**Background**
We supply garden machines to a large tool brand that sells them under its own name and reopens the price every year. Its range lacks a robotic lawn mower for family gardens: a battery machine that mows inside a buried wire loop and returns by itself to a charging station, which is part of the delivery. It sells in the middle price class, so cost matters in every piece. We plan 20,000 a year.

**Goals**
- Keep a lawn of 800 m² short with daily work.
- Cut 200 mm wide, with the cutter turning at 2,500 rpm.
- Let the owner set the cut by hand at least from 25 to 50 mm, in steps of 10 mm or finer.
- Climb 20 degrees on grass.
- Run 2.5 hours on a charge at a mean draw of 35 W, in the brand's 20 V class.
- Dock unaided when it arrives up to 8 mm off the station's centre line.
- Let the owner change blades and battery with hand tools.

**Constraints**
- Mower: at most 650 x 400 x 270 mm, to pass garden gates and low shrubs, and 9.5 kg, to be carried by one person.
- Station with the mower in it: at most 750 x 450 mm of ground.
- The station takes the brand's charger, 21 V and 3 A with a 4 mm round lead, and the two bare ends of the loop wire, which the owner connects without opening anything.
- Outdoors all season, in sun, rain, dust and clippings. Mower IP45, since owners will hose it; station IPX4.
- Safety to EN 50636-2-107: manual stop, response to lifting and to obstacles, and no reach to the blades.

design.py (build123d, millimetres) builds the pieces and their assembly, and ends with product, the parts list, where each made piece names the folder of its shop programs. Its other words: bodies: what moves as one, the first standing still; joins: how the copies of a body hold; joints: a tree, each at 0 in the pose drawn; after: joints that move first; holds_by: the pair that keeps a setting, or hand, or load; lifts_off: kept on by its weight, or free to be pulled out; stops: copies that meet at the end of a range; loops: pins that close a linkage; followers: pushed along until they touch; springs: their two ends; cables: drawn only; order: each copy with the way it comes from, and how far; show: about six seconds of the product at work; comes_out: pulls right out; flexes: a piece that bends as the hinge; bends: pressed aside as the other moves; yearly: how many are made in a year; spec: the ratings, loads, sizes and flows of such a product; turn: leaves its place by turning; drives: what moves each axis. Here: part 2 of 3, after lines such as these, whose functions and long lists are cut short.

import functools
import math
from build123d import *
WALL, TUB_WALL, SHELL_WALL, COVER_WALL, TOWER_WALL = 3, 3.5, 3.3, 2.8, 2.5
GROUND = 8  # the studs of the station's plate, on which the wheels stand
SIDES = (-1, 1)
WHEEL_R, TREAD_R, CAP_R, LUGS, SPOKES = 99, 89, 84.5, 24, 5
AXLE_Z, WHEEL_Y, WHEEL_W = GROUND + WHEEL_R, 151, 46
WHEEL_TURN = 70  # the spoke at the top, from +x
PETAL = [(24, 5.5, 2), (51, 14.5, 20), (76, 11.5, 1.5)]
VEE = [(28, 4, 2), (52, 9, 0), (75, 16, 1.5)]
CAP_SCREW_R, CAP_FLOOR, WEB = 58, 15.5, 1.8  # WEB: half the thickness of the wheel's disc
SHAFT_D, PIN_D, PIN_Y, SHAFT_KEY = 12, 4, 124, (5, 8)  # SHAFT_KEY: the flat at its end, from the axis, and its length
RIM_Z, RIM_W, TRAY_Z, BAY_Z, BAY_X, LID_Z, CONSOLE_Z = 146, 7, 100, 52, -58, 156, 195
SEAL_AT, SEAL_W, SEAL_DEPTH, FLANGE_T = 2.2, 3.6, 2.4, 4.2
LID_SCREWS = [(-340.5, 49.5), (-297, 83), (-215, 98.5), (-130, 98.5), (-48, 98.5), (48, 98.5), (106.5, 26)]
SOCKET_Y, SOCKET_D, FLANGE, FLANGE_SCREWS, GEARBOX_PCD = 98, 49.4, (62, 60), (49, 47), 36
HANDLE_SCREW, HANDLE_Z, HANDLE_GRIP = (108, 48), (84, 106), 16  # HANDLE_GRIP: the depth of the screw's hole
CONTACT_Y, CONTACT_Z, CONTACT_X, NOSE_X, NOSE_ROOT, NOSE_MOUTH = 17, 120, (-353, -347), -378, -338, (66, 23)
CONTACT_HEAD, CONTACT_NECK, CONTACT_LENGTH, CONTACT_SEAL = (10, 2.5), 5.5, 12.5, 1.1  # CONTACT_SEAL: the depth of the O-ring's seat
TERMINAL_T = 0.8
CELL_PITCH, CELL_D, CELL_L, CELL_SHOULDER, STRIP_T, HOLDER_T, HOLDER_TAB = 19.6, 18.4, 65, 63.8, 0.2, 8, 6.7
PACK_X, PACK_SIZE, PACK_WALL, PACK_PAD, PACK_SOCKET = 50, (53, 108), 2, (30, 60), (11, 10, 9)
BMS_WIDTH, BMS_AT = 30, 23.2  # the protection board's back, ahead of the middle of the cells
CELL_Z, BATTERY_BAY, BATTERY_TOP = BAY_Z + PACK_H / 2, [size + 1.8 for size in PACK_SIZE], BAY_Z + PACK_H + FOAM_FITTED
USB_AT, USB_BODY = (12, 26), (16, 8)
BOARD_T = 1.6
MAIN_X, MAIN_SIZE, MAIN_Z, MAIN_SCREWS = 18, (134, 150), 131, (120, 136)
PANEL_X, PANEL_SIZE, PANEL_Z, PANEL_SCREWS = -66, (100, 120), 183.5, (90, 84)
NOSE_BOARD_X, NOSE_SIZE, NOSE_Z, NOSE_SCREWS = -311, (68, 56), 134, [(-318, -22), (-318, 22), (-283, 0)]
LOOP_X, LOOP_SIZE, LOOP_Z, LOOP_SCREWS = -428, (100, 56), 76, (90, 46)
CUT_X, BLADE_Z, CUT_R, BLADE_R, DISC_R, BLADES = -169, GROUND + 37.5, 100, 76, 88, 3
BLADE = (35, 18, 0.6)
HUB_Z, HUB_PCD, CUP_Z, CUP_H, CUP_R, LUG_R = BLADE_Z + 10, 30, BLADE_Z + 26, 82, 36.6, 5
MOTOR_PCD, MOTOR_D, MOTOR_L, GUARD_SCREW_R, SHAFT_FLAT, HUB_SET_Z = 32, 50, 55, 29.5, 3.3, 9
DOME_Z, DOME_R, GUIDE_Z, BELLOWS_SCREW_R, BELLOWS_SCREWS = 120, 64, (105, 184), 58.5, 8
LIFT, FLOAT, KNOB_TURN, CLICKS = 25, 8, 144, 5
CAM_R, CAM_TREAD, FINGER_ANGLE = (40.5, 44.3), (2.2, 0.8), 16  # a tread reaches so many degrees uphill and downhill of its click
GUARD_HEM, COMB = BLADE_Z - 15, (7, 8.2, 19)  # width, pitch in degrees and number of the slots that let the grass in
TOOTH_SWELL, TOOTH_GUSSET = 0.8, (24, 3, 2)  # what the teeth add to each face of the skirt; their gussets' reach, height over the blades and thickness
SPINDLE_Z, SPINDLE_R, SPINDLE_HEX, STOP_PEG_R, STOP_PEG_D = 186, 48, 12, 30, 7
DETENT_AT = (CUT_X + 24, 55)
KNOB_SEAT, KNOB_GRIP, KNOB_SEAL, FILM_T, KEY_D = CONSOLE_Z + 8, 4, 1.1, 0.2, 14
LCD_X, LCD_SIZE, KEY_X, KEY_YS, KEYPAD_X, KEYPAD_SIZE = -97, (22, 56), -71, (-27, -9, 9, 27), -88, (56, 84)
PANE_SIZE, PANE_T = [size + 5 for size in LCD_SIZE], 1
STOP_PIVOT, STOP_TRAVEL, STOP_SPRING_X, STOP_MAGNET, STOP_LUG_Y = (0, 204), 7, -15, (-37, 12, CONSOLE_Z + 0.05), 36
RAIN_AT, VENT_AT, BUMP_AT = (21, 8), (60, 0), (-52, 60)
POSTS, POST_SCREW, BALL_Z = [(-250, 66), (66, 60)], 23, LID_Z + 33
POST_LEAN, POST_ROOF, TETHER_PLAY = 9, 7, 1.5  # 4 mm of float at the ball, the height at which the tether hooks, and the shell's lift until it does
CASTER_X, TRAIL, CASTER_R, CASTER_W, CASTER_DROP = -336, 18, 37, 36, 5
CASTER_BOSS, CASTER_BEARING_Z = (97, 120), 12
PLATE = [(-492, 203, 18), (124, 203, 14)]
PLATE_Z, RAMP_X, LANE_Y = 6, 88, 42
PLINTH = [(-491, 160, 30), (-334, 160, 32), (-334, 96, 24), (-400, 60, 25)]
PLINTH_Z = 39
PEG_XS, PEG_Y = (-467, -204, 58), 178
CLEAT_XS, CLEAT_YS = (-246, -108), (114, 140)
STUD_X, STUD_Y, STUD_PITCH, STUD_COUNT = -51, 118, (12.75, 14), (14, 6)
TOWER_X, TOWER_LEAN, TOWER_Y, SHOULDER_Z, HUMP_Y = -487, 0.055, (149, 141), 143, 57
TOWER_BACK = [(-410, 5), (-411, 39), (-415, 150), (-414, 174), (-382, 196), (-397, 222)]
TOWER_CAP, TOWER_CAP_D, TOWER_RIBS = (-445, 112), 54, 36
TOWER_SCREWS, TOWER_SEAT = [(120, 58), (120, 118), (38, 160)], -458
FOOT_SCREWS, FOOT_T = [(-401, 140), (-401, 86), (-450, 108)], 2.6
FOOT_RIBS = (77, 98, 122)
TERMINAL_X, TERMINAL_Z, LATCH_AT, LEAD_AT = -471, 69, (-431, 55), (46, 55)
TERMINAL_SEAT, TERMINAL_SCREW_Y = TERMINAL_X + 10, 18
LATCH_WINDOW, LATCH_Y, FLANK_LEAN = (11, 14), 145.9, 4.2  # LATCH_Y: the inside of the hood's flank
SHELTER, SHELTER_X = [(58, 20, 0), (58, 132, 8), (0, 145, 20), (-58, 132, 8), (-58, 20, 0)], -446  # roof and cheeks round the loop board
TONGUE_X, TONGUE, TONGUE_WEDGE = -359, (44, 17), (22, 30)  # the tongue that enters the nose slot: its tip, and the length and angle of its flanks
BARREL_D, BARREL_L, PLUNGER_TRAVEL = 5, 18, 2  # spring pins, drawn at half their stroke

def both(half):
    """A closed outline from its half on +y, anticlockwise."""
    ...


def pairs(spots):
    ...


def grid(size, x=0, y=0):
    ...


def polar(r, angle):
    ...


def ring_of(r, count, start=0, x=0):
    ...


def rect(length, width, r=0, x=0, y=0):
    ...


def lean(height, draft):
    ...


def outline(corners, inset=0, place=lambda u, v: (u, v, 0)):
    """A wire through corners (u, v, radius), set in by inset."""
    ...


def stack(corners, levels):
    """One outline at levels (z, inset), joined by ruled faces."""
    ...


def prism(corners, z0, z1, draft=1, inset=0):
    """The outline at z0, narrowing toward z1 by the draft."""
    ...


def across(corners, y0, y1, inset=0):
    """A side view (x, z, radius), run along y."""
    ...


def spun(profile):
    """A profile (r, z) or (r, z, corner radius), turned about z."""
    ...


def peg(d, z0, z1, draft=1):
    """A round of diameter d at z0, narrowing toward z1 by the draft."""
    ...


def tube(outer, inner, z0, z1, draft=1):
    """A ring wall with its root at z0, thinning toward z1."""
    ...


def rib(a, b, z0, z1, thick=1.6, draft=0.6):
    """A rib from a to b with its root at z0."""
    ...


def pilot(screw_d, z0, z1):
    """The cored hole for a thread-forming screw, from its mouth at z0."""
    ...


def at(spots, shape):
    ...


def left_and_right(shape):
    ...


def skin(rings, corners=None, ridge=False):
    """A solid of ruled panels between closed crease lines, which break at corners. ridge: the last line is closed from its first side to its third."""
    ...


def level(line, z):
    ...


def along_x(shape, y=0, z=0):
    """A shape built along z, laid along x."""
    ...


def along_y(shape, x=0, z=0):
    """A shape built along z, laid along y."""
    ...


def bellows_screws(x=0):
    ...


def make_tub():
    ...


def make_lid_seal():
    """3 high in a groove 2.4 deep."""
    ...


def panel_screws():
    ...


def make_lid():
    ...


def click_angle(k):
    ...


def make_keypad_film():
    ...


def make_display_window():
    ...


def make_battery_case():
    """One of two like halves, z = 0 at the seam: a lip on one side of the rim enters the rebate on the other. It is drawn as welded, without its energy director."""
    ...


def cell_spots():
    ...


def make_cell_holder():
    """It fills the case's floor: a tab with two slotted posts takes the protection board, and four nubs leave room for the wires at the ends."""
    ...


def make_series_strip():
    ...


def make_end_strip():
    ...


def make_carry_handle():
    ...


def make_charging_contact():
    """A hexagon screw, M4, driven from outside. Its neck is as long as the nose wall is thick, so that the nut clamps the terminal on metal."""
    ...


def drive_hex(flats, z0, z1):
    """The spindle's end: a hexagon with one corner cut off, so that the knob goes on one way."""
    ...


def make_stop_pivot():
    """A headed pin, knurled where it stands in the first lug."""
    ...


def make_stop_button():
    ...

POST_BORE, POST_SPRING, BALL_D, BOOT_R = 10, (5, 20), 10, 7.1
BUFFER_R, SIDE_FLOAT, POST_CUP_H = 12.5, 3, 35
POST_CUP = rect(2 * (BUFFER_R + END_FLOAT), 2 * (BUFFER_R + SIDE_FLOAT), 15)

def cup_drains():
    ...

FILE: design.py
def make_post_foot():
    """At the end of the float the socket's rubber buffer meets this cup, which takes the collision into the lid.
    The tether, a screw in the post's head, hooks under the roof and keeps the post together when the shell is pulled off."""
    spigot = POST_BORE / 2 + 0.045
    with BuildPart() as foot:
        add(prism(rect(2 * POST_SCREW + 8, 12, 5), 0, WALL))
        add(prism(POST_CUP, 0, POST_CUP_H, 1.2, -2.8))
        add(stack(POST_CUP, [(WALL, 0.22), (POST_CUP_H - 0.8, -0.07), (POST_CUP_H + 0.2, -0.9)]), mode=Mode.SUBTRACT)
        add(spun([(0, 2), (7.5, 2), (7.5, POST_SPRING[0]), (spigot, POST_SPRING[0]), (spigot, 9), (spigot - 0.5, 9.6), (0, 9.6)]))
        add(spun([(0, -1), (5.3, -1), (5.2, 2.8), (3.8, 2.8), (3.7, POST_ROOF), (2.2, POST_ROOF), (2.4, 10), (0, 10)]), mode=Mode.SUBTRACT)
        add(at([(side * POST_SCREW, 0) for side in SIDES], peg(3.3, -1, 4, 0)) + cup_drains(), mode=Mode.SUBTRACT)
    return foot.part


def make_post_head():
    """About the middle of its ball."""
    seat = LID_Z + POST_SPRING[1] - BALL_Z
    with BuildPart() as head:
        Sphere(BALL_D / 2)
        add(spun([(0, -3), (3, -3), (3, seat + 5), (7.5, seat + 3), (7.5, seat + 0.1), (POST_BORE / 2 + 0.045, seat), (POST_BORE / 2 + 0.045, seat - 4), (POST_BORE / 2 - 0.5, seat - 4.6), (0, seat - 4.6)]))
        add([pilot(2.9, seat - 4.6, seat + 6.5), peg(4, BALL_D, -2, 1.5)], mode=Mode.SUBTRACT)
    return head.part


def folds(inner, outer, z0, z1, count, wall):
    """The pleated wall of a boot, as its outer and its inner line."""
    line = [((inner, outer)[k % 2], z0 + (z1 - z0) * k / (2 * count)) for k in range(2 * count + 1)]
    return [(r + wall, z) for r, z in line], line[::-1]


def make_post_boot():
    """Its cuffs are stretched over the foot and the head."""
    low, high = POST_SPRING
    outside, inside = folds(BOOT_R, 10.5, low + 0.5, high - 0.5, 3, 1.6)
    with BuildPart() as boot:
        add(spun([(BOOT_R, WALL), (BOOT_R + 1.6, WALL), *outside, (BOOT_R + 1.6, high + 3), (BOOT_R, high + 3), *inside]))
    return boot.part


def make_shell_socket():
    """About the middle of the ball that snaps into it; 5 % larger than its tube in the shell, round which its rim stands as a buffer."""
    with BuildPart() as socket:
        add(spun([(0, 7), (7.4, 7), (8.4, 5.6), (8.4, -3), (10.05, -3), (10.2, 3), (BUFFER_R - 0.2, 3), (BUFFER_R, -5.5), (7, -5.5), (4.4, -2.6), (0, -2.6)]))
        Sphere(BALL_D / 2 + 0.03, mode=Mode.SUBTRACT)
    return socket.part


# ---------------------------------------------------------------- wheels; z runs outward along the axle

def cap_screws():
    return ring_of(CAP_SCREW_R, SPOKES, WHEEL_TURN + 180 / SPOKES)


def shaft_key(end, play=0):
    """What the flat takes off the shaft's end. With the end on the floor of the wheel's bore, it lines up the holes for the pin."""
    flat, length = SHAFT_KEY
    return prism(rect(4, 14, 0, flat + play + 2), end - length + 5 * play, end + 1, 0)


def make_drive_wheel():
    half, hub_end = WHEEL_W / 2, PIN_Y - 6 - WHEEL_Y
    lug = [(TREAD_R - 2, -2.6, 0), (TREAD_R + 2.5, -1.7, 0), (WHEEL_R, -1.1, 0), (WHEEL_R, 1.1, 0), (TREAD_R + 2.5, 1.7, 0), (TREAD_R - 2, 2.6, 0)]
    with BuildPart() as wheel:
        add(spun([(0, WEB), (CAP_R + 0.2, WEB), (CAP_R + 0.5, half), (TREAD_R - 0.4, half, 0.8), (TREAD_R, 1), (WHEEL_R - 4, 0.8), (WHEEL_R - 4, -0.8), (TREAD_R, -1), (TREAD_R - 0.4, -half, 0.8), (CAP_R + 0.7, -half),
                  (CAP_R + 0.4, -WEB), (10.2, -WEB), (9.8, hub_end), (0, hub_end)]))
        with PolarLocations(0, LUGS):
            add(prism(lug, 0, half, 0.6))
        with PolarLocations(0, LUGS, 180 / LUGS):
            add(prism(lug, 0, -half, 0.6))
        with PolarLocations(0, 2 * SPOKES, WHEEL_TURN + 90 / SPOKES):
            add(rib((9, 0), (TREAD_R - 2, 0), -1, -half + 2, 2.7))
        add(spun([(0, hub_end - 1), (6.55, hub_end - 1), (6.55, hub_end), (6.05, hub_end + 0.5), (6.05, -WEB), (0, -WEB)]) - shaft_key(-WEB, 0.1), mode=Mode.SUBTRACT)
        add(along_y(peg(PIN_D, -12, 12, 0), 0, PIN_Y - WHEEL_Y), mode=Mode.SUBTRACT)
        add(at(cap_screws(), peg(4, -3, 3, 0)), mode=Mode.SUBTRACT)
    return wheel.part


def make_wheel_cap():
    top, wall = WHEEL_W / 2, 2

    def pockets(grow):
        return [Rot(0, 0, WHEEL_TURN + 360 * k / SPOKES + turn) * prism(both(shape), top + 0.5, CAP_FLOOR - grow, 13, -grow) for k in range(SPOKES) for shape, turn in ((VEE, 0), (PETAL, 180 / SPOKES))]

    with BuildPart() as cap:
        add(spun([(0, top - 2), (9.5, top - 2), (10.5, top - 3), (12.5, top - 3), (13.5, top - 2), (19, top - 2), (22, top - 3.5), (77, top - 1), (78.5, top), (CAP_R - 1, top), (CAP_R - 0.2, top - 0.8), (CAP_R, CAP_FLOOR - wall), (0, CAP_FLOOR - wall)]))
        add(pockets(0), mode=Mode.SUBTRACT)
        add(spun([(0, top - 5), (21, top - 5.5), (79, top - 3), (CAP_R - 2.3, top - 3), (CAP_R - 2, CAP_FLOOR - 3), (0, CAP_FLOOR - 3)]) - pockets(wall), mode=Mode.SUBTRACT)
        add(at(cap_screws(), peg(7.4, CAP_FLOOR - 1, WEB)))
        add(at(cap_screws(), pilot(3.5, WEB, CAP_FLOOR - 2)), mode=Mode.SUBTRACT)
    return cap.part


GEARBOX_Z, LIP_SEAL_Z, COLLAR_SEAL, SEAT_TOP = -8, 13.5, 1.1, 19
INNER_SEAT, OUTER_SEAT = (20.95, -4.5), (23.95, 7.5)  # bore and shoulder for bearings 6801 and 6901


def make_motor_flange():
    """z = 0 is its face on the tub. Its boss carries the wheel on two bearings, behind a lip seal 12 x 24 x 5; the gearbox is screwed under its dish."""
    (small, low), (large, high), floor = INNER_SEAT, OUTER_SEAT, GEARBOX_Z + WALL
    ribs = [rib(polar(13, a), polar(31, a), floor - 1, 9, 2.2) for a in range(0, 360, 90)]
    with BuildPart() as flange:
        add(prism(rect(*FLANGE, 6), 0, 7, 1.5))
        add(spun([(0, 1), (24.55, 1), (24.55, -3), (24.5, GEARBOX_Z + 0.8), (24, GEARBOX_Z), (0, GEARBOX_Z)]))
        add(prism(rect(*FLANGE, 6), 8, WALL, 1.5, 2.2) + peg(44.6, 4, floor) - ribs, mode=Mode.SUBTRACT)
        add(peg(29.2, floor - 1, SEAT_TOP, 0.6))
        add(spun([(0, GEARBOX_Z - 1), (11, GEARBOX_Z - 1), (11, GEARBOX_Z + 2.2), (9.4, GEARBOX_Z + 2.2), (9.4, low), (small / 2, low), (small / 2, low + 5.5), (11, low + 6.5), (11, high),
                  (large / 2, high), (large / 2, SEAT_TOP - 0.5), (large / 2 + 1, SEAT_TOP + 0.5), (0, SEAT_TOP + 0.5)]), mode=Mode.SUBTRACT)
        add(tube(44.6, 40.6, GEARBOX_Z - 1, GEARBOX_Z + COLLAR_SEAL, 0), mode=Mode.SUBTRACT)
        add(at(grid(FLANGE_SCREWS), peg(4.7, -1, 4, 0)) + at(ring_of(GEARBOX_PCD / 2, 4, 45), peg(3.4, GEARBOX_Z - 1, floor + 1, 0)), mode=Mode.SUBTRACT)
    return flange.part


def make_wheel_gearmotor():
    """Collar, three-stage planetary gearbox, brushless motor and Hall board cap."""
    with BuildPart() as unit:
        add(spun([(0, -85), (15, -85), (17.5, -83), (17.5, -78), (18, -78), (18, -45), (16.5, -45), (16.5, -41), (16, -41), (16, -8), (22, -8), (22, 0), (10.95, 0), (10.95, 2), (6.05, 2), (6.05, -16), (0, -16)]))
        add(at(ring_of(GEARBOX_PCD / 2, 4, 45), peg(3, 1, -7, 0)), mode=Mode.SUBTRACT)
    return unit.part


def make_wheel_shaft():
    face = SOCKET_Y + GEARBOX_Z
    end = WHEEL_Y - WEB - face
    with BuildPart() as shaft:
        add(spun([(0, -15.9), (SHAFT_D / 2, -15.9), (SHAFT_D / 2, end - 1), (SHAFT_D / 2 - 1.2, end), (0, end)]))
        add([along_y(peg(PIN_D, -8, 8, 0), 0, PIN_Y - face), shaft_key(end)], mode=Mode.SUBTRACT)
    return shaft.part


def make_wheel_pin():
    with BuildPart() as pin:
        add(tube(PIN_D, 2.4, -10, 10, 0))
        add(prism(rect(2, 0.6, 0, 1.6), -11, 11, 0), mode=Mode.SUBTRACT)
    return pin.part



CASTER_Z, FORK_TOP, STEM_SEAT, STEM_TOP = GROUND + CASTER_R, CASTER_BOSS[0] - 1, 85, 131
CLIP_Z, FORK_PLAN, FORK_HEM, FORK_ROOF = CASTER_BOSS[1] + 1 + CASTER_DROP, rect(54, 49, 7, 7), 72, 92


def under_fork():
    return across([(-60, FORK_HEM, 0), (-17, FORK_HEM, 0), (TRAIL - 7, CASTER_Z - 9, 8), (TRAIL + 9, CASTER_Z - 9, 8), (29, 84, 0), (70, 84, 0), (70, 0, 0), (-60, 0, 0)], -60, 60)


def make_caster_fork():
    with BuildPart() as fork:
        add(stack(FORK_PLAN, [(30, 0), (86, 1.2), (FORK_ROOF, 6)]))
        add(stack(FORK_PLAN, [(29, 3.4), (85, 4.3), (89, 6.9)]), mode=Mode.SUBTRACT)
        add(spun([(0, STEM_SEAT), (7, STEM_SEAT), (7.1, 90), (6.9, FORK_TOP), (0, FORK_TOP)]))
        add([under_fork(), spun([(0, 80), (4.4, 80), (4.4, STEM_SEAT), (3.975, STEM_SEAT + 0.7), (3.975, 100), (0, 100)]), along_y(peg(6.1, -30, 30, 0), TRAIL, CASTER_Z)], mode=Mode.SUBTRACT)
    return fork.part


def make_caster_wheel():
    """Each end of its hub takes a sealed bearing 608."""
    half, low, high = CASTER_W / 2, CASTER_BEARING_Z, CASTER_BEARING_Z + 7
    side = [(10.2, low), (10.92, low), (10.98, high - 0.5), (11.4, high), (13.6, high), (13.85, 1.4), (CASTER_R - 3.8, 1.4), (CASTER_R - 3.5, half), (CASTER_R - 2, half, 1), (CASTER_R - 0.07, 6, 20)]
    with BuildPart() as wheel:
        add(spun([*side, (CASTER_R, 0), *((p[0], -p[1], *p[2:]) for p in side[::-1]), (10, 0)]))
        with PolarLocations(0, 6):
            add([rib((12.5, 0), (CASTER_R - 3, 0), side, side * (half - 3), 1.8) for side in SIDES])
    return wheel.part


def make_bearing_spacer():
    """A skate's spacer: it sleeves a bearing 608 down to the 6 mm axle, and its collar bears on the inner ring alone."""
    with BuildPart() as spacer:
        add(spun([(3.05, 0), (3.7, 0), (4, 0.3), (4, 7), (6, 7), (6, 8.5), (3.05, 8.5)]))
    return spacer.part


def make_caster_stem():
    with BuildPart() as stem:
        add(spun([(0, STEM_SEAT - 1.5), (5, STEM_SEAT - 1.5), (5, STEM_SEAT), (4, STEM_SEAT), (4, FORK_TOP - 1), (3.98, FORK_TOP - 1), (3.98, CLIP_Z), (3.5, CLIP_Z), (3.5, CLIP_Z + 0.95), (3.98, CLIP_Z + 0.95),
                  (3.98, STEM_TOP - 0.5), (3.48, STEM_TOP), (2.05, STEM_TOP), (2.05, STEM_TOP - 2), (0, STEM_TOP - 2)]))
    return stem.part


AXLE_GRIP = 24.3


def make_caster_axle():
    with BuildPart() as axle:
        add(spun([(0, -AXLE_GRIP - 2), (5, -AXLE_GRIP - 2, 0.5), (5, -AXLE_GRIP), (3, -AXLE_GRIP), (3, AXLE_GRIP + 0.2), (2.5, AXLE_GRIP + 0.2), (2.5, AXLE_GRIP + 0.95), (3, AXLE_GRIP + 0.95), (3, AXLE_GRIP + 3), (2.6, AXLE_GRIP + 3.5), (0, AXLE_GRIP + 3.5)]))
    return axle.part


def make_flange_bush():
    with BuildPart() as bush:
        add(spun([(4.02, 0), (8, 0), (8, 1), (6.01, 1), (6.01, 8.5), (5.6, 9), (4.02, 9)]))
    return bush.part


# ---------------------------------------------------------------- cutter and its lift, about the disc's axis

LUG_Z = CUP_Z + CUP_H - 2  # the axis of the lugs' round undersides
RISE = LIFT / KNOB_TURN
MOTOR_SEAL, LIP_T, LIP_BEAD = 1.5, 1.2, 0.35  # depth of the O-ring's groove under the motor; the bellows' lips and their beads
PLEAT_R, PLEAT_T, PLEATS = (41.5, 48.5), 1.4, 5


def guard_screws():
    return ring_of(GUARD_SCREW_R, 4, 45)


def make_motor_cup():
    """Its wall runs in the guide on silicone grease with PTFE, so that a bump under the disc or the guard doesn't lock it there."""
    top = CUP_Z + CUP_H
    lug = [(-LUG_R, top, 0), (-LUG_R + 0.07, LUG_Z - LUG_R, LUG_R - 0.2), (LUG_R - 0.07, LUG_Z - LUG_R, LUG_R - 0.2), (LUG_R, top, 0)]
    with BuildPart() as cup:
        add(peg(2 * CUP_R, top, CUP_Z, 0.5))
        add(along_x(prism(lug, -50, 50, 0)) & prism(rect(2 * CAM_R[1] + 2, 20), top, LUG_Z - 2 * LUG_R))
        add(peg(2 * (CUP_R - WALL), top + 1, CUP_Z + 3, 0.5), mode=Mode.SUBTRACT)
        add(at(guard_screws(), prism(rect(7, 7, 3), CUP_Z + 2, CUP_Z + 13, 0.5)) + [rib(polar(GUARD_SCREW_R + 2.5, a), polar(CUP_R - 2, a), CUP_Z + 2, CUP_Z + 13, 2.4) for a in range(45, 360, 90)])
        add(prism(rect(100, 5.4, 0), top + 1, top - 4.8), mode=Mode.SUBTRACT)  # the motor's lead runs through a lug
        add([peg(22.1, CUP_Z - 1, CUP_Z + 4, 0), *at(ring_of(MOTOR_PCD / 2, 4), peg(4.3, CUP_Z - 1, CUP_Z + 4, 0))], mode=Mode.SUBTRACT)
        add([tube(47.6, 42.4, CUP_Z + 4, CUP_Z + 3 - MOTOR_SEAL, 0), *at(guard_screws(), pilot(3.5, CUP_Z, CUP_Z + 11.4))], mode=Mode.SUBTRACT)
    return cup.part


def make_cutter_motor():
    """z = 0 is its mounting face; the boss at its tail seats the float spring."""
    with BuildPart() as motor:
        add(spun([(4.05, -2), (11, -2), (11, 0), (MOTOR_D / 2, 0, 1), (MOTOR_D / 2, MOTOR_L, 2), (12.5, MOTOR_L), (12.5, MOTOR_L + 4), (0, MOTOR_L + 4), (0, 45), (4.05, 45)]))
        add(at(ring_of(MOTOR_PCD / 2, 4), peg(4, -1, 9, 0)), mode=Mode.SUBTRACT)
    return motor.part


def make_cutter_shaft():
    end, r = HUB_Z - CUP_Z, HUB_BORE / 2 - 0.01
    with BuildPart() as shaft:
        add(spun([(0, end), (r - 0.5, end), (r, end + 0.5), (r, 44.9), (0, 44.9)]))
        add(prism(rect(2, 8, 0, SHAFT_FLAT + 1), end + 3, end + 10, 0), mode=Mode.SUBTRACT)
    return shaft.part


HUB_STEPS, HUB_BORE = ((12, 2.5), (40, 5), (20, 14)), 8  # diameter and reach of spigot, flange and boss


def make_cutter_hub():
    """z = 0 is its face on the disc."""
    (spigot, low), (flange, high), (boss, top) = [(d / 2, z) for d, z in HUB_STEPS]
    bore = HUB_BORE / 2
    with BuildPart() as hub:
        add(spun([(bore, 0.3 - low), (bore + 0.3, -low), (spigot - 0.5, -low), (spigot, 0.5 - low), (spigot, 0), (flange - 0.5, 0), (flange, 0.5), (flange, high - 0.5), (flange - 0.5, high),
                  (boss, high), (boss, top - 0.5), (boss - 0.5, top), (bore, top)]))
        add(along_x(peg(4, 0, boss + 1, 0), 0, HUB_SET_Z), mode=Mode.SUBTRACT)
        with PolarLocations(HUB_PCD / 2, 3, 60):
            Hole(2, high + 1)
    return hub.part


def make_cutting_disc():
    """z = 0 is the underside of the blades."""
    under, centre = BLADE_SHOULDER + INSERT_FLANGE, HUB_Z - BLADE_Z
    with BuildPart() as disc:
        add(spun([(6.05, centre), (24, centre), (46, under + 3), (DISC_R - 2.4, under + 3), (DISC_R - 2.2, under + 6), (DISC_R - 0.1, under + 6), (DISC_R, under), (45, under), (23, centre - 3), (6.05, centre - 3)]))
        add(at(ring_of(BLADE_R, BLADES), peg(11.6, under + 1, under + 9)))
        with PolarLocations(0, 2 * BLADES):
            add(rib((44, 0), (BLADE_R - 4.5, 0), under + 2, under + 6, 1.8))
        add(at(ring_of(BLADE_R, BLADES), peg(INSERT_D - 0.08, 0, under + 10, 0)) + at(ring_of(HUB_PCD / 2, 3, 60), peg(4.4, 0, centre + 1, 0)), mode=Mode.SUBTRACT)
    return disc.part


BLADE_TIP = round(math.sqrt(CUT_R ** 2 - (BLADE[1] / 2) ** 2) - BLADE_R, 1)
BLADE_HOLE, BLADE_BEVEL, BLADE_SHOULDER, BLADE_SCREW_L = 5.8, 15, 1.2, 10
INSERT_D, INSERT_L, INSERT_FLANGE = 5.7, 9, 0.8


def make_blade():
    length, width, thick = BLADE
    bevel = thick / math.tan(math.radians(BLADE_BEVEL))
    with BuildPart() as blade:
        with BuildSketch(Plane.YZ.offset(BLADE_TIP - length)):
            Polygon((-width / 2, 0), (width / 2, 0), (width / 2 - bevel, thick), (bevel - width / 2, thick), align=None)
        extrude(amount=length)
        Hole(BLADE_HOLE / 2)
    return blade.part


def make_blade_screw():
    """An M4 shoulder screw: the blade swings on the shoulder, which bears on the insert's flange."""
    with BuildPart() as screw:
        add(spun([(0, 2.5), (4.4, 2.5, 0.8), (4.4, 0), (2.75, 0), (2.75, -BLADE_SHOULDER), (2, -BLADE_SHOULDER), (2, 0.5 - BLADE_SCREW_L), (1.6, -BLADE_SCREW_L), (0, -BLADE_SCREW_L)]))
        with BuildSketch(Plane.XY.offset(2.5)):
            RegularPolygon(1.5, 6, major_radius=False)
        extrude(amount=-1.8, mode=Mode.SUBTRACT)
    return screw.part


def comb_slots():
    width, pitch, count = COMB
    return [Rot(0, 0, 180 + pitch * (k - count // 2)) * prism(rect(10, width, 0, CUT_R + 4), GUARD_HEM - 1, BLADE_Z + 12, 1) for k in range(count)]


def comb_bracing():
    """The teeth meet the roots and stones that pass under the shell: they are deeper than the skirt, and each has a gusset to the roof."""
    (_, pitch, count), (reach, clear, thick) = COMB, TOOTH_GUSSET
    b, r, span = BLADE_Z, CUT_R + 4, pitch * (count - 1)
    inner, outer = r + 0.4 - TOOTH_SWELL, r + WALL + TOOTH_SWELL
    section = outline([(inner, GUARD_HEM, 0), (outer, GUARD_HEM, 0), (outer - 1.3, b + 17.5, 4), (inner - 1.3, b + 17.5, 0)], 0, lambda u, v: (u, 0, v))
    gusset = across([(r, b + clear, 0), (r, b + 16.5, 0), (r - reach, b + 16.5, 0), (r - 6, b + 10, 6)], -thick, thick) & rib((r - reach - 1, 0), (r + 1, 0), b + 17, b, thick)
    return [Rot(0, 0, 180 - span / 2) * part for part in (Solid.revolve(Face(section), span, Axis.Z), *(Rot(0, 0, pitch * (k + 0.5)) * gusset for k in range(count - 1)))]


def make_blade_guard():
    """Its skirt rides with the cutter and reaches 15 under the blades all round; ahead it is a comb, too fine for a finger."""
    b, r = BLADE_Z, CUT_R + 4
    with BuildPart() as guard:
        add(spun([(24, CUP_Z), (33.3, CUP_Z), (33.4, CUP_Z - LIP_T), (45, CUP_Z - LIP_T), (54, b + 18.5), (r + 1.6, b + 18.5, 6), (r + WALL, GUARD_HEM), (r + 0.4, GUARD_HEM), (r - 1, b + 16, 3.5), (53, b + 16), (44, CUP_Z - 3.5), (24, CUP_Z - 3.5)]))
        with PolarLocations(0, 12):
            add(rib((55, 0), (r - 8, 0), b + 17.5, b + 21.5, 1.6))
        add(comb_bracing())
        add(at(guard_screws(), peg(4, CUP_Z + 1, CUP_Z - 5, 0.5)) + comb_slots(), mode=Mode.SUBTRACT)
    return guard.part


def make_bellows():
    """Each lip has a bead, which its clamp squeezes flat."""
    low, high = CUP_Z - LIP_T, DOME_Z
    outside, inside = folds(*PLEAT_R, low + 3, high - 4, PLEATS, PLEAT_T)
    bore, neck = PLEAT_R[0], PLEAT_R[0] + PLEAT_T
    bead = lambda r, z: [(r + 1, z), (r + 0.5, z + LIP_BEAD), (r - 0.5, z + LIP_BEAD), (r - 1, z)]
    with BuildPart() as bellows:
        add(spun([(33.6, low), (neck, low), *outside, (neck, high - LIP_T), (54.6, high - LIP_T), (54.6, high), *bead(53, high), (bore, high), *inside, (bore, CUP_Z), *bead(34.8, CUP_Z), (33.6, CUP_Z)]))
    return bellows.part


def make_bellows_ring():
    with BuildPart() as ring:
        add(spun([(51, DOME_Z - 3), (63, DOME_Z - 3), (63.1, DOME_Z), (55, DOME_Z), (54.9, DOME_Z - LIP_T), (51, DOME_Z - LIP_T)]))
        add(at(bellows_screws(), peg(3.3, DOME_Z - 4, DOME_Z + 1, 0)), mode=Mode.SUBTRACT)
    return ring.part


def sector(r0, r1, a0, a1, z0, z1):
    return Rot(0, 0, a0) * Solid.revolve(Face(outline([(r0, z0, 0), (r1, z0, 0), (r1, z1, 0), (r0, z1, 0)], 0, lambda u, v: (u, 0, v))), a1 - a0, Axis.Z)


def finger(levels):
    """The wedge of the cam's finger on +y, at levels (z, inset)."""
    return stack(rect(2 * lean(CAM_R[1] + 2, FINGER_ANGLE / 2), 12, 0, 0, CAM_R[1] - 2), levels)


def make_height_cam():
    """A barrel with two stairs that carry the cup's lugs, on a level tread at each click, and two pointed fingers by which the spindle turns it.
    The lid goes on at the lowest cut: with the fingers turned against the lugs and the knob against its stop, they stand within 3 degrees of their slots, which catch them from 4.5."""
    low, top, end, point = DOME_Z + TUB_WALL, SPINDLE_Z + 5.5, 85, 2.5
    taper = lean(top - point - low, 0.6)
    uphill, downhill = CAM_TREAD
    treads = [(a + reach, LUG_Z - LUG_R - RISE * a) for a in map(click_angle, range(CLICKS)) for reach in (-uphill, downhill)]
    treads = [(-end, treads[0][1]), *treads[1:-1], (end, treads[-1][1])]
    section = lambda a, z: outline([(38, low - 1, 0), (47, low - 1, 0), (47, z, 0), (38, z, 0)], 0, lambda u, v: (*polar(u, a), v))
    stair = Solid.make_loft([section(*edge) for edge in treads], ruled=True)
    with BuildPart() as cam:
        with PolarLocations(0, 2):
            add([stair, finger([(low - 1, 0), (top - point, taper), (top, taper + point)])])
        add(tube(2 * CAM_R[1], 2 * CAM_R[0], low, top + 1, 0.6), mode=Mode.INTERSECT)
    return cam.part


def make_height_spindle():
    """The disc that turns the cam, notched for the detent, with the shaft for the knob."""
    low, top, seat = SPINDLE_Z, CONSOLE_Z - WALL - 2, KNOB_SEAT
    stop, slot, (inner, outer) = KNOB_TURN / 2, STOP_PEG_D + 0.5, CAM_R
    mouth = finger([(low - 1, -1.55), (low + 1, 0.45), (top + 1, 0.45)]) & spun([(inner - 2, low - 1), (outer + 2, low - 1), (outer, low + 1), (outer, top + 1), (inner, top + 1), (inner, low + 1)])
    fin = across([(8.8, low + 1, 0), (12.6, low + 1, 0), (12.5, low - 3, 0), (10.2, low - 8, 0), (8.9, low - 8, 0)], -2, 2) & rib((7, 0), (14, 0), low + 1, low - 9, 2.2)
    with BuildPart() as spindle:
        add(spun([(0, low), (SPINDLE_R, low), (SPINDLE_R - 0.1, top), (SPINDLE_R - 2.2, top), (SPINDLE_R - 2.3, low + WALL), (11.1, low + WALL), (11, top - 0.1), (7.1, top - 0.1), (7, CONSOLE_Z + 0.4), (6.5, CONSOLE_Z + 1.8), (0, CONSOLE_Z + 1.8)]))  # its cone leads it into the O-ring
        add(drive_hex(SPINDLE_HEX, CONSOLE_Z, seat))
        add([Rot(0, 0, a) * fin for a in range(0, 360, 60)])  # they find the float spring
        add(spun([(0, low - 1), (8.6, low - 1), (8.5, low + 2), (4.3, low + 2), (4, seat - KNOB_GRIP), (2, seat - KNOB_GRIP), (2, seat - KNOB_SEAL), (3.7, seat - KNOB_SEAL), (3.7, seat + 1), (0, seat + 1)]), mode=Mode.SUBTRACT)
        add([Rot(0, 0, a) * mouth for a in (0, 180)], mode=Mode.SUBTRACT)
        add([sector(STOP_PEG_R - slot / 2, STOP_PEG_R + slot / 2, 180 - stop, 180 + stop, low - 1, top), *at([polar(STOP_PEG_R, 180 + side * (stop - 0.57)) for side in SIDES], peg(slot, low - 1, top, 0))], mode=Mode.SUBTRACT)
        add([Rot(0, 0, 90 + click_angle(k)) * prism([(SPINDLE_R - 1.1, 0, 0), (SPINDLE_R + 1, -2.5, 0), (SPINDLE_R + 1, 2.5, 0)], low - 1, top + 1, 0) for k in range(CLICKS)], mode=Mode.SUBTRACT)
    return spindle.part


def make_detent():
    """An acetal leaf whose nose lies in the spindle's notches, drawn 0.3 into them; about the disc's axis."""
    x, y = DETENT_AT[0] - CUT_X, DETENT_AT[1]
    nose = SPINDLE_R - 1.5
    face, back = nose + 2.4, nose + 4
    with BuildPart() as detent:
        add(prism(rect(17, 10, 2, x + 4.5, y - 1), SPINDLE_Z, SPINDLE_Z + 2, 1))
        add(prism([(0, nose, 0.4), (2.6, face, 0), (x + 10, face, 0), (x + 10, back, 0), (-2.6, back, 0), (-2.6, face, 0)], SPINDLE_Z, SPINDLE_Z + 5, 0.5))
        add(at([(x, y), (x + 9, y)], peg(2.6, SPINDLE_Z - 1, SPINDLE_Z + 3, 0)), mode=Mode.SUBTRACT)
    return detent.part


# ---------------------------------------------------------------- charging station

def plate_body(wall=0):
    """The plate's outside, or with a wall the hollow under it."""
    ramp = [(-520, -5, 0), (140, -5, 0), (140, 1.6, 0), (RAMP_X, PLATE_Z, 0), (-520, PLATE_Z, 0)]
    lane = [(-420, 1, 0), (118, 1, 0), (118, 3, 0), (RAMP_X - 10, GROUND, 0), (-420, GROUND, 0)]
    with BuildPart() as body:
        add(prism(both(PLATE), -wall, PLATE_Z + 1, 8, wall))
        add(across([(x, z - wall, r) for x, z, r in ramp], -220, 220), mode=Mode.INTERSECT)
        add(across([(x, z - wall, r) for x, z, r in lane], -LANE_Y, LANE_Y) & prism(rect(600, 2 * LANE_Y, 0, -160), -wall, GROUND + 1, 20, wall + 0.1))
        add(prism(both(PLINTH), 1 - wall, PLINTH_Z - wall, 1.5, wall))
        add(prism(rect(44, 30, 7, PLATE[0][0] - 8), PLINTH_Z + 1, -4, 1.5, -wall - 1), mode=Mode.SUBTRACT)  # notch for the loop wires
        add(at(pairs([(x, PEG_Y) for x in PEG_XS]), prism(rect(38, 31, 9), PLATE_Z + 1, 2.5 - 2 * wall, 25 if not wall else 5, -wall * 0.6)), mode=Mode.SUBTRACT)
    return body.part.solid() if not wall else body.part


def studs():
    spots = [(STUD_X + STUD_PITCH[0] * i, STUD_Y + STUD_PITCH[1] * j) for i in range(STUD_COUNT[0]) for j in range(STUD_COUNT[1])]
    clear = [(x, y) for x, y in spots if abs(x - PEG_XS[2]) > 23 or abs(y - PEG_Y) > 19]
    return pairs([(x, y, min(0, (RAMP_X - x) * 0.085)) for x, y in clear])

def make_station_plate():
    wall = 3  # wall; the ribs are 2.2
    ribs = [rib((x, -200), (x, 200), GROUND - 2, 0, 2.2) for x in range(-310, 81, 55)] + [rib((-488, y), (100, y), GROUND - 2, 0, 2.2) for y in (-151, -90, -20, 20, 90, 151)]
    ribs = [low - prism(both(PLINTH), -2, PLINTH_Z, 1.5, 1) for low in ribs] + [rib((-488, y), (-400, y), PLINTH_Z, 0, 2.2) for y in (-55, 55, -112, 112)]
    with BuildPart() as plate:
        add(plate_body())
        add(plate_body(wall) - ribs - at(pairs(FOOT_SCREWS), peg(7.6, PLINTH_Z, PLINTH_Z - 14)), mode=Mode.SUBTRACT)
        add(at(studs(), peg(5, PLATE_Z - 0.6, GROUND, 14)))
        add([Pos(x, y) * prism(rect(*size), -1, 4, 0) for x, y in pairs([(x, PEG_Y) for x in PEG_XS]) for size in ((17, 3), (3, 17))], mode=Mode.SUBTRACT)
        add(at(pairs([(x, y) for x in CLEAT_XS for y in CLEAT_YS]), prism(rect(9, 9), PLATE_Z + 1, 2)), mode=Mode.SUBTRACT)
        add(at(pairs(FOOT_SCREWS), pilot(3.5, PLINTH_Z, PLINTH_Z - 12)), mode=Mode.SUBTRACT)
    return plate.part


@functools.cache
def hood_body(wall=0):
    """The tower's outside, or with a wall its inside, from sections behind its leaning face."""

    def section(depth):
        drop = lambda r: r - math.sqrt(r * r - (r - depth) ** 2) if depth < r else 0
        grow = lean(depth, 1) - wall  # one degree of draft on flanks and shoulders
        side, edge, hump_edge = (drop(r - wall) - grow for r in (26, 8, 10))
        past = max(depth + wall - 28, 0)
        top = 149 + math.sqrt((50 - wall) ** 2 - (50 - wall - min(depth, 28 - wall)) ** 2) + past * (0.44 - 0.0023 * past)
        tip = max(past - 45, 0) ** 2 / 130
        half = [(TOWER_Y[0] + 1 - side, 20 - wall, 0), (TOWER_Y[1] - side, SHOULDER_Z - edge, 7 - wall), (HUMP_Y + 2 - hump_edge, SHOULDER_Z - edge, 7 + wall + min(depth, 6)), (HUMP_Y - hump_edge, top + 2, 7 - wall + min(depth, 3) + tip)]
        return outline(half + [(-y, z, r) for y, z, r in half[::-1]], 0, lambda u, v: (TOWER_X + wall + depth + TOWER_LEAN * (v - PLINTH_Z), u, v))

    front, rear = (0.5, 1.5, 3.3, 6, 9, 12, 15, 18, 21, 23.5, 28 - wall), (28 - wall, 46, 64, 82, 100)
    recess = [level([(-y0 - wall, z0 - wall), (y0 + wall, z0 - wall), (y1 + wall, z1 + wall), (-y1 - wall, z1 + wall)], x + wall) for x, y0, y1, z0, z1 in ((TOWER_X - 3, 44, 37, 10, 100), (TERMINAL_X, 27, 25, 11, 85))]
    with BuildPart() as body:
        add([Solid.make_loft([section(depth) for depth in run]) for run in (front, rear)])
        add(along_x(skin(recess)), mode=Mode.SUBTRACT)
    return body.part.solid()


def behind_tower(wall=0):
    """All that lies behind the tower; with a wall, behind the hood's rim."""
    return across([(x, z, 0) for x, z in TOWER_BACK] + [(-330, TOWER_BACK[-1][1], 0), (-330, TOWER_BACK[0][1], 0)], -200, 200, -wall)


def under_tower():
    return across([(-520, PLINTH_Z - 0.3, 0), (TOWER_X, PLINTH_Z, 0), (-330, PLINTH_Z + 1.4, 0), (-330, 0, 0), (-520, 0, 0)], -200, 200)


def make_tower_hood():
    neck = spun([(0, SHOULDER_Z - 1), (23.2, SHOULDER_Z - 1), (23.05, SHOULDER_Z + 9), (23.05, SHOULDER_Z + 12), (22.5, SHOULDER_Z + 13), (0, SHOULDER_Z + 13)])
    bosses = [along_x(peg(8, TOWER_X, TOWER_SEAT) - pilot(3.5, TOWER_SEAT, TOWER_X - 1), side * y, z) for y, z in TOWER_SCREWS for side in SIDES] + [along_x(peg(6.4, TERMINAL_X, TERMINAL_SEAT), side * TERMINAL_SCREW_Y, TERMINAL_Z) for side in SIDES]
    with BuildPart() as hood:
        add(hood_body())
        add(along_x(prism(rect(82, 11, 2, 0, 204), -460, -395, 0)) - Pos(1.6, 0, 0) * hood_body(), mode=Mode.SUBTRACT)  # recess for the badge
        add(at(pairs([TOWER_CAP]), neck))
        add(hood_body(TOWER_WALL) - bosses, mode=Mode.SUBTRACT)
        add([behind_tower(TOWER_WALL), under_tower()], mode=Mode.SUBTRACT)
        add(at(pairs([TOWER_CAP]), peg(41.4, SHOULDER_Z + 14, SHOULDER_Z - 4)), mode=Mode.SUBTRACT)
        add(left_and_right(along_y(prism(rect(*LATCH_WINDOW), 155, 140, 2), *LATCH_AT)), mode=Mode.SUBTRACT)
        add([along_x(prism(rect(25, 21), TERMINAL_X - 1, TERMINAL_X + 4), 0, TERMINAL_Z), along_x(peg(7, TOWER_X - 2, TOWER_X + 8, 0), *LEAD_AT)], mode=Mode.SUBTRACT)
        add([along_x(pilot(2.9, TERMINAL_SEAT, TERMINAL_X + 1.5), side * TERMINAL_SCREW_Y, TERMINAL_Z) for side in SIDES], mode=Mode.SUBTRACT)
    return hood.part


def loop_screws():
    return grid(LOOP_SCREWS, 0, LOOP_Z)


def tower_toe():
    """The foot that runs forward under a cap: a sole between a gusset and a web, which hangs on the lower screw's tube."""
    (x, y), face, (_, tube_z) = FOOT_SCREWS[-1], TOWER_BACK[1][0] - 1, TOWER_SCREWS[0]
    tip = x - 6
    wall = lambda v, width: along_x(prism(rect(width, 90, 0, v, PLINTH_Z), face, tip, 0.6))
    side = lambda root, end: across([(face, PLINTH_Z, 0), (tip, PLINTH_Z, 0), (tip, end, 0), (face, root, 0)], 0, 150)
    return [wall(y + 1, 16.6) & side(PLINTH_Z + FOOT_T + 0.38, PLINTH_Z + FOOT_T - 0.06), wall(y - 6, 2.6) & side(PLINTH_Z + 30, PLINTH_Z + 6), wall(y + 8, 2.6) & side(tube_z, tube_z - 0.5)]


def tongue(wall=0):
    """A wedge that steers the mower onto the pins: it finds the nose hood from 11 mm to either side, and its flanks seat in the hood's mouth 1 mm before the pins bottom."""
    (width, height), (length, angle) = TONGUE, TONGUE_WEDGE
    tip, knee, root = TONGUE_X - wall, TONGUE_X - length - lean(wall, angle / 2), TOWER_BACK[2][0] - 2 * wall
    wide = width + 2 * lean(length, angle)
    rows = [(tip, width + 2 * lean(wall, angle / 2)), (knee, wide), (root, wide + 2 * lean(knee - root, 1))]
    return along_x(Solid.make_loft([outline(rect(w, height + 2 * lean(TONGUE_X - x, 1), 4), wall, lambda u, v: (u, v, x)) for x, w in rows], ruled=True), 0, CONTACT_Z)


def latch():
    """A tab that shuts the hood's side window from within, its barb, and the notch through which the barb is moulded."""
    face, (length, height) = TOWER_BACK[1][0], LATCH_WINDOW
    catch = LATCH_AT[0] + length / 2 - 0.6
    section = lambda x, y, z: [(x, -1, -z), (x, y, -z), (x, y, z), (x, -1, z)]
    parts = (along_x(prism(rect(2.2, height + 3, 0, -1.05), face - 1.5, LATCH_AT[0] - 8, 1)), skin([section(catch, 0.8, 1.5), section(catch - 9, -0.5, 1.3)]), along_x(prism(rect(8, 3.8, 0, 3.4), face + 5, catch, 1)))
    return [Pos(0, LATCH_Y, LATCH_AT[1]) * Rot(FLANK_LEAN, 0, 0) * part for part in parts]


def make_tower_back():
    face = TOWER_BACK[1][0]
    spots = [(side * y, z) for y, z in TOWER_SCREWS for side in SIDES]
    pins = [(side * CONTACT_Y, 0) for side in SIDES]
    tab, barb, notch = latch()
    foot = across([(face - 1, PLINTH_Z, 0), (-388, PLINTH_Z, 0), (-388, PLINTH_Z + FOOT_T - 0.12, 0), (face - 1, PLINTH_Z + FOOT_T + 0.1, 0)], -150, 150) & along_x(prism(rect(73, 40, 0, 110.5, PLINTH_Z), face - 1, -388))
    with BuildPart() as back:
        add(hood_body())
        add(behind_tower(TOWER_WALL), mode=Mode.INTERSECT)
        add(left_and_right(along_x(prism(rect(2.2, 94, 0, TONGUE[0] / 2 + lean(*TONGUE_WEDGE) - 0.4, 89.5), face, LOOP_X + 3, 0.7))))  # ribs that carry the tongue
        add(along_x(prism(SHELTER, face, SHELTER_X, 0.6) - prism(SHELTER, SHELTER_X - 1, face + 1, 0.6, 1.9)))  # it sheds what the seam lets in
        add([behind_tower(), prism(rect(200, 400, 0, -420), 0, PLINTH_Z, 0)], mode=Mode.SUBTRACT)
        add([half for part in (foot, *tower_toe()) for half in left_and_right(part.solid())])
        add([along_x(prism(rect(1.8, 4, 0, side * y, PLINTH_Z + FOOT_T), face - 1, -388, 0.6)) for y in FOOT_RIBS for side in SIDES])
        add([along_x(peg(14.4, -415.5 if z > 100 else -413, TOWER_SEAT), y, z) for y, z in spots])
        add([along_x(peg(6.6, -414.2 if z > LOOP_Z else -412.5, LOOP_X), y, z) for y, z in loop_screws()])
        add([tongue(), *left_and_right(tab), *left_and_right(barb)])
        add([tongue(TOWER_WALL) - [along_x(boss, 0, CONTACT_Z) for boss in at(pins, peg(8.8, TONGUE_X, TONGUE_X - 9))], *left_and_right(notch)], mode=Mode.SUBTRACT)
        add([along_x(spun([(0, -405), (5, -405), (4, TOWER_SEAT + TOWER_WALL), (2, TOWER_SEAT + TOWER_WALL), (2, TOWER_SEAT - 1), (0, TOWER_SEAT - 1)]), y, z) for y, z in spots], mode=Mode.SUBTRACT)
        add([along_x(pilot(2.9, LOOP_X, LOOP_X + 12), y, z) for y, z in loop_screws()], mode=Mode.SUBTRACT)
        add([along_x(hole, 0, CONTACT_Z) for hole in at(pins, peg(BARREL_D - 0.08, TONGUE_X + 1, TONGUE_X - 10, 0))], mode=Mode.SUBTRACT)
        add(at(pairs(FOOT_SCREWS), peg(4, PLINTH_Z + 4, PLINTH_Z - 1, 0)), mode=Mode.SUBTRACT)
    return back.part


def make_tower_cap():
    """Soft, and stretched 3 % over its neck."""
    r, height = TOWER_CAP_D / 2, 19
    with BuildPart() as cap:
        add(spun([(0, height), (r - 1.2, height, 1.5), (r - 0.8, 0), (23.4, 0), (22.5, 1.2), (22.3, height - TOWER_WALL), (0, height - TOWER_WALL)]))
        with PolarLocations(r - 1.1, TOWER_RIBS):
            add(spun([(0, 0), (1.4, 0), (1.2, height - 1.8), (0.6, height - 1), (0, height - 1)]))
    return cap.part


# ---------------------------------------------------------------- boards, springs and standard parts

def board(size, screws, r=3):
    with BuildPart() as pcb:
        with BuildSketch():
            RectangleRounded(*size, r)
            with Locations(*screws):
                Circle(1.6, mode=Mode.SUBTRACT)
        extrude(amount=BOARD_T)
    return pcb.part


def make_main_board():
    return board(MAIN_SIZE, grid(MAIN_SCREWS))


def make_display_board():
    return board(PANEL_SIZE, grid(PANEL_SCREWS))


def make_nose_board():
    return board(NOSE_SIZE, [(x - NOSE_BOARD_X, y) for x, y in NOSE_SCREWS])


def make_loop_board():
    return board(LOOP_SIZE, grid(LOOP_SCREWS))


def ring(outer, inner, height):
    with BuildPart() as part:
        with BuildSketch():
            Circle(outer / 2)
            if inner:
                Circle(inner / 2, mode=Mode.SUBTRACT)
        extrude(amount=height)
    return part.part


def block(length, width, height, r=1):
    with BuildPart() as part:
        with BuildSketch():
            RectangleRounded(length, width, r)
        extrude(amount=height)
    return part.part


# outside, wire, fitted length
FLOAT_SPRING = (28.8, 1.7, SPINDLE_Z - CUP_Z - 3 - MOTOR_L)
BEND_SPRING = (POST_BORE + 3.2, 1.6, POST_SPRING[1] - POST_SPRING[0])
STOP_SPRING = (12, 0.8, 35.8)
DROP_SPRING = (20, 0.8, TRAY_Z - FORK_ROOF)


def coil(outer, wire, length):
    return ring(outer, outer - 2 * wire, length)


def make_float_spring():
    return coil(*FLOAT_SPRING)


def make_post_spring():
    return coil(*BEND_SPRING)


def make_stop_spring():
    return coil(*STOP_SPRING)


def make_drop_spring():
    return coil(*DROP_SPRING)


def bearing(bore, outer, width, race):
    """Its outer and its inner ring."""
    return spun([(race / 2 + 0.05, 0), (outer / 2, 0, 0.3), (outer / 2, width, 0.3), (race / 2 + 0.05, width)]), ring(race, bore, width)


def pan_screw(d, length, head, height, point):
    with BuildPart() as screw:
        add(spun([(0, -length), (d / 2 - point / 2, -length), (d / 2, -length + point), (d / 2, 0), (head / 2, 0), (head / 2, 0.55 * height), (0.32 * head, height), (0, height)]))
        with BuildSketch(Plane.XY.offset(height)):
            Rectangle(0.55 * head, 0.2 * d)
            Rectangle(0.2 * d, 0.55 * head)
        extrude(amount=-0.5 * height, mode=Mode.SUBTRACT)
    return screw.part


def tapping(d, length):
    return pan_screw(d, length, 1.9 * d, 0.83 * d, 0.8 * d)


def machine_screw(d, length):
    return pan_screw(d, length, *{3: (5.6, 2.4), 4: (8, 3.1)}[d], 0.12 * d)


def make_set_screw():
    with BuildPart() as screw:
        add(spun([(0, -6), (1.55, -6), (2, -5.5), (2, 0), (0, 0)]))
        with BuildSketch():
            RegularPolygon(1, 6, major_radius=False)
        extrude(amount=-2.3, mode=Mode.SUBTRACT)
    return screw.part


def make_insert():
    """z = 0 is the face of its flange."""
    with BuildPart() as insert:
        # its knurl is drawn at the root
        add(spun([(2.1, 0), (4, 0), (4, INSERT_FLANGE), (INSERT_D / 2, INSERT_FLANGE), (INSERT_D / 2, INSERT_L), (2, INSERT_L), (2, 1), (2.1, 1)]))
    return insert.part


def make_ring_terminal():
    """A flag terminal: its barrel stands off the ring."""
    with BuildPart() as terminal:
        add([tube(7, 4.3, 0, TERMINAL_T, 0), prism(rect(3, 4, 0, 0, 5), 0, TERMINAL_T, 0), Pos(0, 6.5) * peg(3.6, 0, 9, 0)])
        add(Pos(0, 6.5) * peg(2.3, 2, 10, 0), mode=Mode.SUBTRACT)
    return terminal.part


def make_electrode_terminal():
    with BuildPart() as terminal:
        add([tube(6, 3.2, 0, TERMINAL_T, 0), prism(rect(4, 2, 0, -4), 0, TERMINAL_T, 0), along_x(tube(2.6, 1.3, -5, -10, 0), 0, 1.4)])
    return terminal.part


def nut(d, flats, height):
    with BuildPart() as part:
        with BuildSketch():
            RegularPolygon(flats / 2, 6, major_radius=False)
            Circle(d / 2, mode=Mode.SUBTRACT)
        extrude(amount=height)
    return part.part


def e_clip(groove, outer, thick):
    with BuildPart() as clip:
        add(ring(outer, groove, thick))
        add(prism(rect(outer, 0.83 * groove, 0, outer / 2), -1, 2, 0), mode=Mode.SUBTRACT)
    return clip.part


def o_ring(bore, cord):
    with BuildPart() as part:
        Torus((bore + cord) / 2, cord / 2)
    return part.part


def make_cell():
    with BuildPart() as cell:
        add(spun([(0, 0), (8.8, 0), (CELL_D / 2, 0.5), (CELL_D / 2, CELL_SHOULDER - 0.5), (8.8, CELL_SHOULDER), (3.3, CELL_SHOULDER), (3.3, CELL_L), (0, CELL_L)]))
    return cell.part


def make_loop_terminal():
    """A two-pole spring terminal; z runs out through the tower's face."""
    with BuildPart() as terminal:
        add([prism(rect(44, 22, 2), 0, 2, 0), prism(rect(24, 20, 1), 2, 14, 0), prism(rect(24, 11, 1, 0, 4.5), 14, 21, 0)])
        add([prism(rect(8, 3.5, 1, side * 6, -5), 14, 23, 0) for side in SIDES] + [prism(rect(3, 1, 0, side * 6), 0, -6, 0) for side in SIDES])
        add(at([(side * 6, 4.5) for side in SIDES], peg(3.5, 22, 15, 0)) + at([(side * TERMINAL_SCREW_Y, 0) for side in SIDES], peg(3.3, -1, 3, 0)), mode=Mode.SUBTRACT)
    return terminal.part


def make_usb_socket():
    """Type A, for a plug of 12 x 4.5; z = 0 is its seat. Two sprung arms snap over the tub's floor."""
    length, width = (size - 0.3 for size in USB_BODY)
    edge, catch = length / 2, TUB_WALL + 0.1
    arm = across([(edge - 0.7, catch - 1.5, 0), (edge, catch - 1.5, 0), (edge, catch, 0), (edge + 0.6, catch, 0), (edge, catch + 2.5, 0), (edge, 14, 0), (edge - 0.7, 14, 0)], -2, 2)
    with BuildPart() as socket:
        add([prism(rect(length, width, 1), 0, 20, 0), prism(rect(18, 10, 1), -0.8, 0, 0)])
        add([prism(rect(12.5, 5.1), -1, 8.7, 0), *(prism(rect(2.6, 5, 0, side * edge), 1.5, 13, 0) for side in SIDES)], mode=Mode.SUBTRACT)
        add([prism(rect(11.1, 1.8, 0, 0, 1), 0, 9, 0), arm, arm.mirror(Plane.YZ)])
    return socket.part


def make_caster_cap():
    """Stretched over the caster's boss, it shuts the stem's bore and keeps the upper bush down."""
    low, ledge, top = CASTER_BOSS[1] - 6, CASTER_BOSS[1] + 1, NOSE_Z - 0.5
    with BuildPart() as cap:
        add(spun([(8.1, low), (9.6, low), (9.4, top, 1), (0, top), (0, top - 1), (7.4, top - 1), (7.5, ledge), (8.1, ledge)]))
    return cap.part


def make_protection_board():
    """With the six-way socket for the mower's lead in the middle of its face."""
    width, height, depth = PACK_SOCKET
    with BuildPart() as unit:
        add([block(BMS_WIDTH, CELL_L - 4, BOARD_T), prism(rect(width, height, 1), BOARD_T, BOARD_T + depth, 0)])
    return unit.part


def make_pin_barrel():
    """z = 0 is the seat of its flange; its tail is the solder cup."""
    r, stop = BARREL_D / 2, -2 * PLUNGER_TRAVEL - 7
    with BuildPart() as barrel:
        add(spun([(1.53, 1), (4, 1), (4, 0), (r, 0), (r, 4 - BARREL_L), (1.5, 4 - BARREL_L), (1.5, -BARREL_L), (0, -BARREL_L), (0, stop), (1.93, stop), (1.93, -2), (1.53, -2)]))
    return barrel.part


def make_pin_plunger():
    tip, collar = CONTACT_X[0] - CONTACT_HEAD[1] - TONGUE_X, -2 - PLUNGER_TRAVEL
    with BuildPart() as plunger:
        add(spun([(0, tip), (1.5, tip, 0.8), (1.5, collar), (1.9, collar), (1.9, collar - 5), (0, collar - 5)]))
    return plunger.part


def make_grommet():
    with BuildPart() as grommet:
        add(spun([(2, -2), (5, -2, 0.8), (5, 0), (3.45, 0), (3.45, 2.7), (4.6, 2.7), (3.6, 6), (2, 6)]))
    return grommet.part


def down(x, y, z):
    """The place of what is put in from above."""
    return Location((x, y, z))


def up(x, y, z):
    """The place of what is put in from below."""
    return Location((x, y, z), (180, 0, 0))


def axle(side, y):
    """On the drive axle, z outward."""
    return Location((0, side * y, AXLE_Z), (-90 * side, 0, 0))


def facing(way, x, y, z):
    """z toward the tail (1) or the nose (-1), y up."""
    return Location(Plane((x, y, z), x_dir=(0, way, 0), z_dir=(way, 0, 0)))


def pack(side, x=0, z=0, out=0):
    """On the end of the cells, z inward."""
    return CELLS * Location((x, side * (CELL_L / 2 + out), z), (90 * side, 0, 0))


CELLS = facing(-1, PACK_X + HOLDER_TAB / 2, 0, CELL_Z)  # about the middle of the cells: x along their rows, y up, z toward the protection board
CELL_PLACES = [pack((-1) ** round(x / CELL_PITCH), x, z) for x, z in cell_spots()]
HOME, CUTTER, CASTER = Location(), Location((CUT_X, 0, 0)), Location((CASTER_X, 0, 0))
CASTER_AXLE = Location((CASTER_X + TRAIL, 0, CASTER_Z), (-90, 0, 0))
CASTER_BEARINGS = [CASTER_AXLE * Rot(90 - 90 * side, 0, 0) * Pos(0, 0, CASTER_BEARING_Z) for side in SIDES]
BLADE_PLACES = [CUTTER * Rot(0, 0, 360 * k / BLADES) * Pos(BLADE_R, 0, BLADE_Z) for k in range(BLADES)]

if __name__ == "__main__":
    housing_screw, cover_screw, board_screw, small_screw = tapping(4.2, 13), tapping(3.5, 13), tapping(2.9, 9.5), tapping(2.2, 6.5)
    m3_screw, m4_screw, magnet = machine_screw(3, 8), machine_screw(4, 8), ring(6, 0, 3)
    wheel, wheel_cap, flange, gearmotor, wheel_shaft, wheel_pin = make_drive_wheel(), make_wheel_cap(), make_motor_flange(), make_wheel_gearmotor(), make_wheel_shaft(), make_wheel_pin()
    post_foot, post_spring, post_head, post_boot, socket = make_post_foot(), make_post_spring(), make_post_head(), make_post_boot(), make_shell_socket()
    cell, holder, series_strip, end_strip, blade, blade_screw = make_cell(), make_cell_holder(), make_series_strip(), make_end_strip(), make_blade(), make_blade_screw()
    contact, bush, tower_cap, case = make_charging_contact(), make_flange_bush(), make_tower_cap(), make_battery_case()
    bearing_6801, bearing_6901, bearing_608 = bearing(SHAFT_D, 21, 5, 14.9), bearing(SHAFT_D, 24, 6, 15.6), bearing(8, 22, 7, 12.5)
    assembly = Compound(children=[
        HOME * make_tub(),  # Tub-1
        HOME * make_lid(),  # Lid-1
        down(0, 0, RIM_Z - SEAL_DEPTH) * make_lid_seal(),  # Lid seal-1
        *[down(x, y, RIM_Z + 3) * housing_screw for x, y in pairs(LID_SCREWS)],  # Lid screw
        down(*VENT_AT, LID_Z) * ring(12, 0, 0.3),  # Vent membrane-1
        HOME * make_carry_handle(),  # Carry handle-1
        *[up(x, y, HANDLE_Z[1] - WALL - 1) * tapping(4.2, 16) for x, y in pairs([HANDLE_SCREW])],  # Handle screw
        *[facing(-1, CONTACT_X[0], side * CONTACT_Y, CONTACT_Z) * contact for side in SIDES],  # Charging contact
        *[facing(1, CONTACT_X[0] + CONTACT_SEAL / 2, side * CONTACT_Y, CONTACT_Z) * o_ring(CONTACT_NECK, 1.5) for side in SIDES],  # Contact O-ring
        *[facing(1, CONTACT_X[1], side * CONTACT_Y, CONTACT_Z) * make_ring_terminal() for side in SIDES],  # Ring terminal
        *[facing(1, CONTACT_X[1] + TERMINAL_T, side * CONTACT_Y, CONTACT_Z) * Rot(0, 0, 30) * nut(4, 7, 3.2) for side in SIDES],  # Contact nut
        down(MAIN_X, 0, MAIN_Z) * make_main_board(),  # Main board-1
        *[down(x, y, MAIN_Z + BOARD_T) * board_screw for x, y in grid(MAIN_SCREWS, MAIN_X)],  # Main board screw
        down(NOSE_BOARD_X, 0, NOSE_Z) * make_nose_board(),  # Nose board-1
        *[down(x, y, NOSE_Z + BOARD_T) * board_screw for x, y in NOSE_SCREWS],  # Nose board screw
        down(PANEL_X, 0, PANEL_Z) * make_display_board(),  # Display board-1
        *[up(x, y, PANEL_Z) * board_screw for x, y in panel_screws()],  # Display board screw
        down(LCD_X, 0, PANEL_Z + BOARD_T) * block(LCD_SIZE[0] - 2, LCD_SIZE[1] - 2, 8, 4),  # LCD-1
        down(LCD_X, 0, CONSOLE_Z - FILM_T - PANE_T) * make_display_window(),  # Display window-1
        down(KEYPAD_X, 0, CONSOLE_Z - FILM_T) * make_keypad_film(),  # Keypad film-1
        *[down(x, y, CONSOLE_Z) * m3_screw for x, y in pairs([RAIN_AT])],  # Rain electrode
        *[up(x, y, CONSOLE_Z - WALL) * make_electrode_terminal() for x, y in pairs([RAIN_AT])],  # Electrode terminal
        *[up(x, y, CONSOLE_Z - WALL - TERMINAL_T) * nut(3, 5.5, 2.4) for x, y in pairs([RAIN_AT])],  # Electrode nut
        HOME * make_stop_button(),  # Stop button-1
        Location((STOP_PIVOT[0], 0, STOP_PIVOT[1]), (-90, 0, 0)) * make_stop_pivot(),  # Stop pivot-1
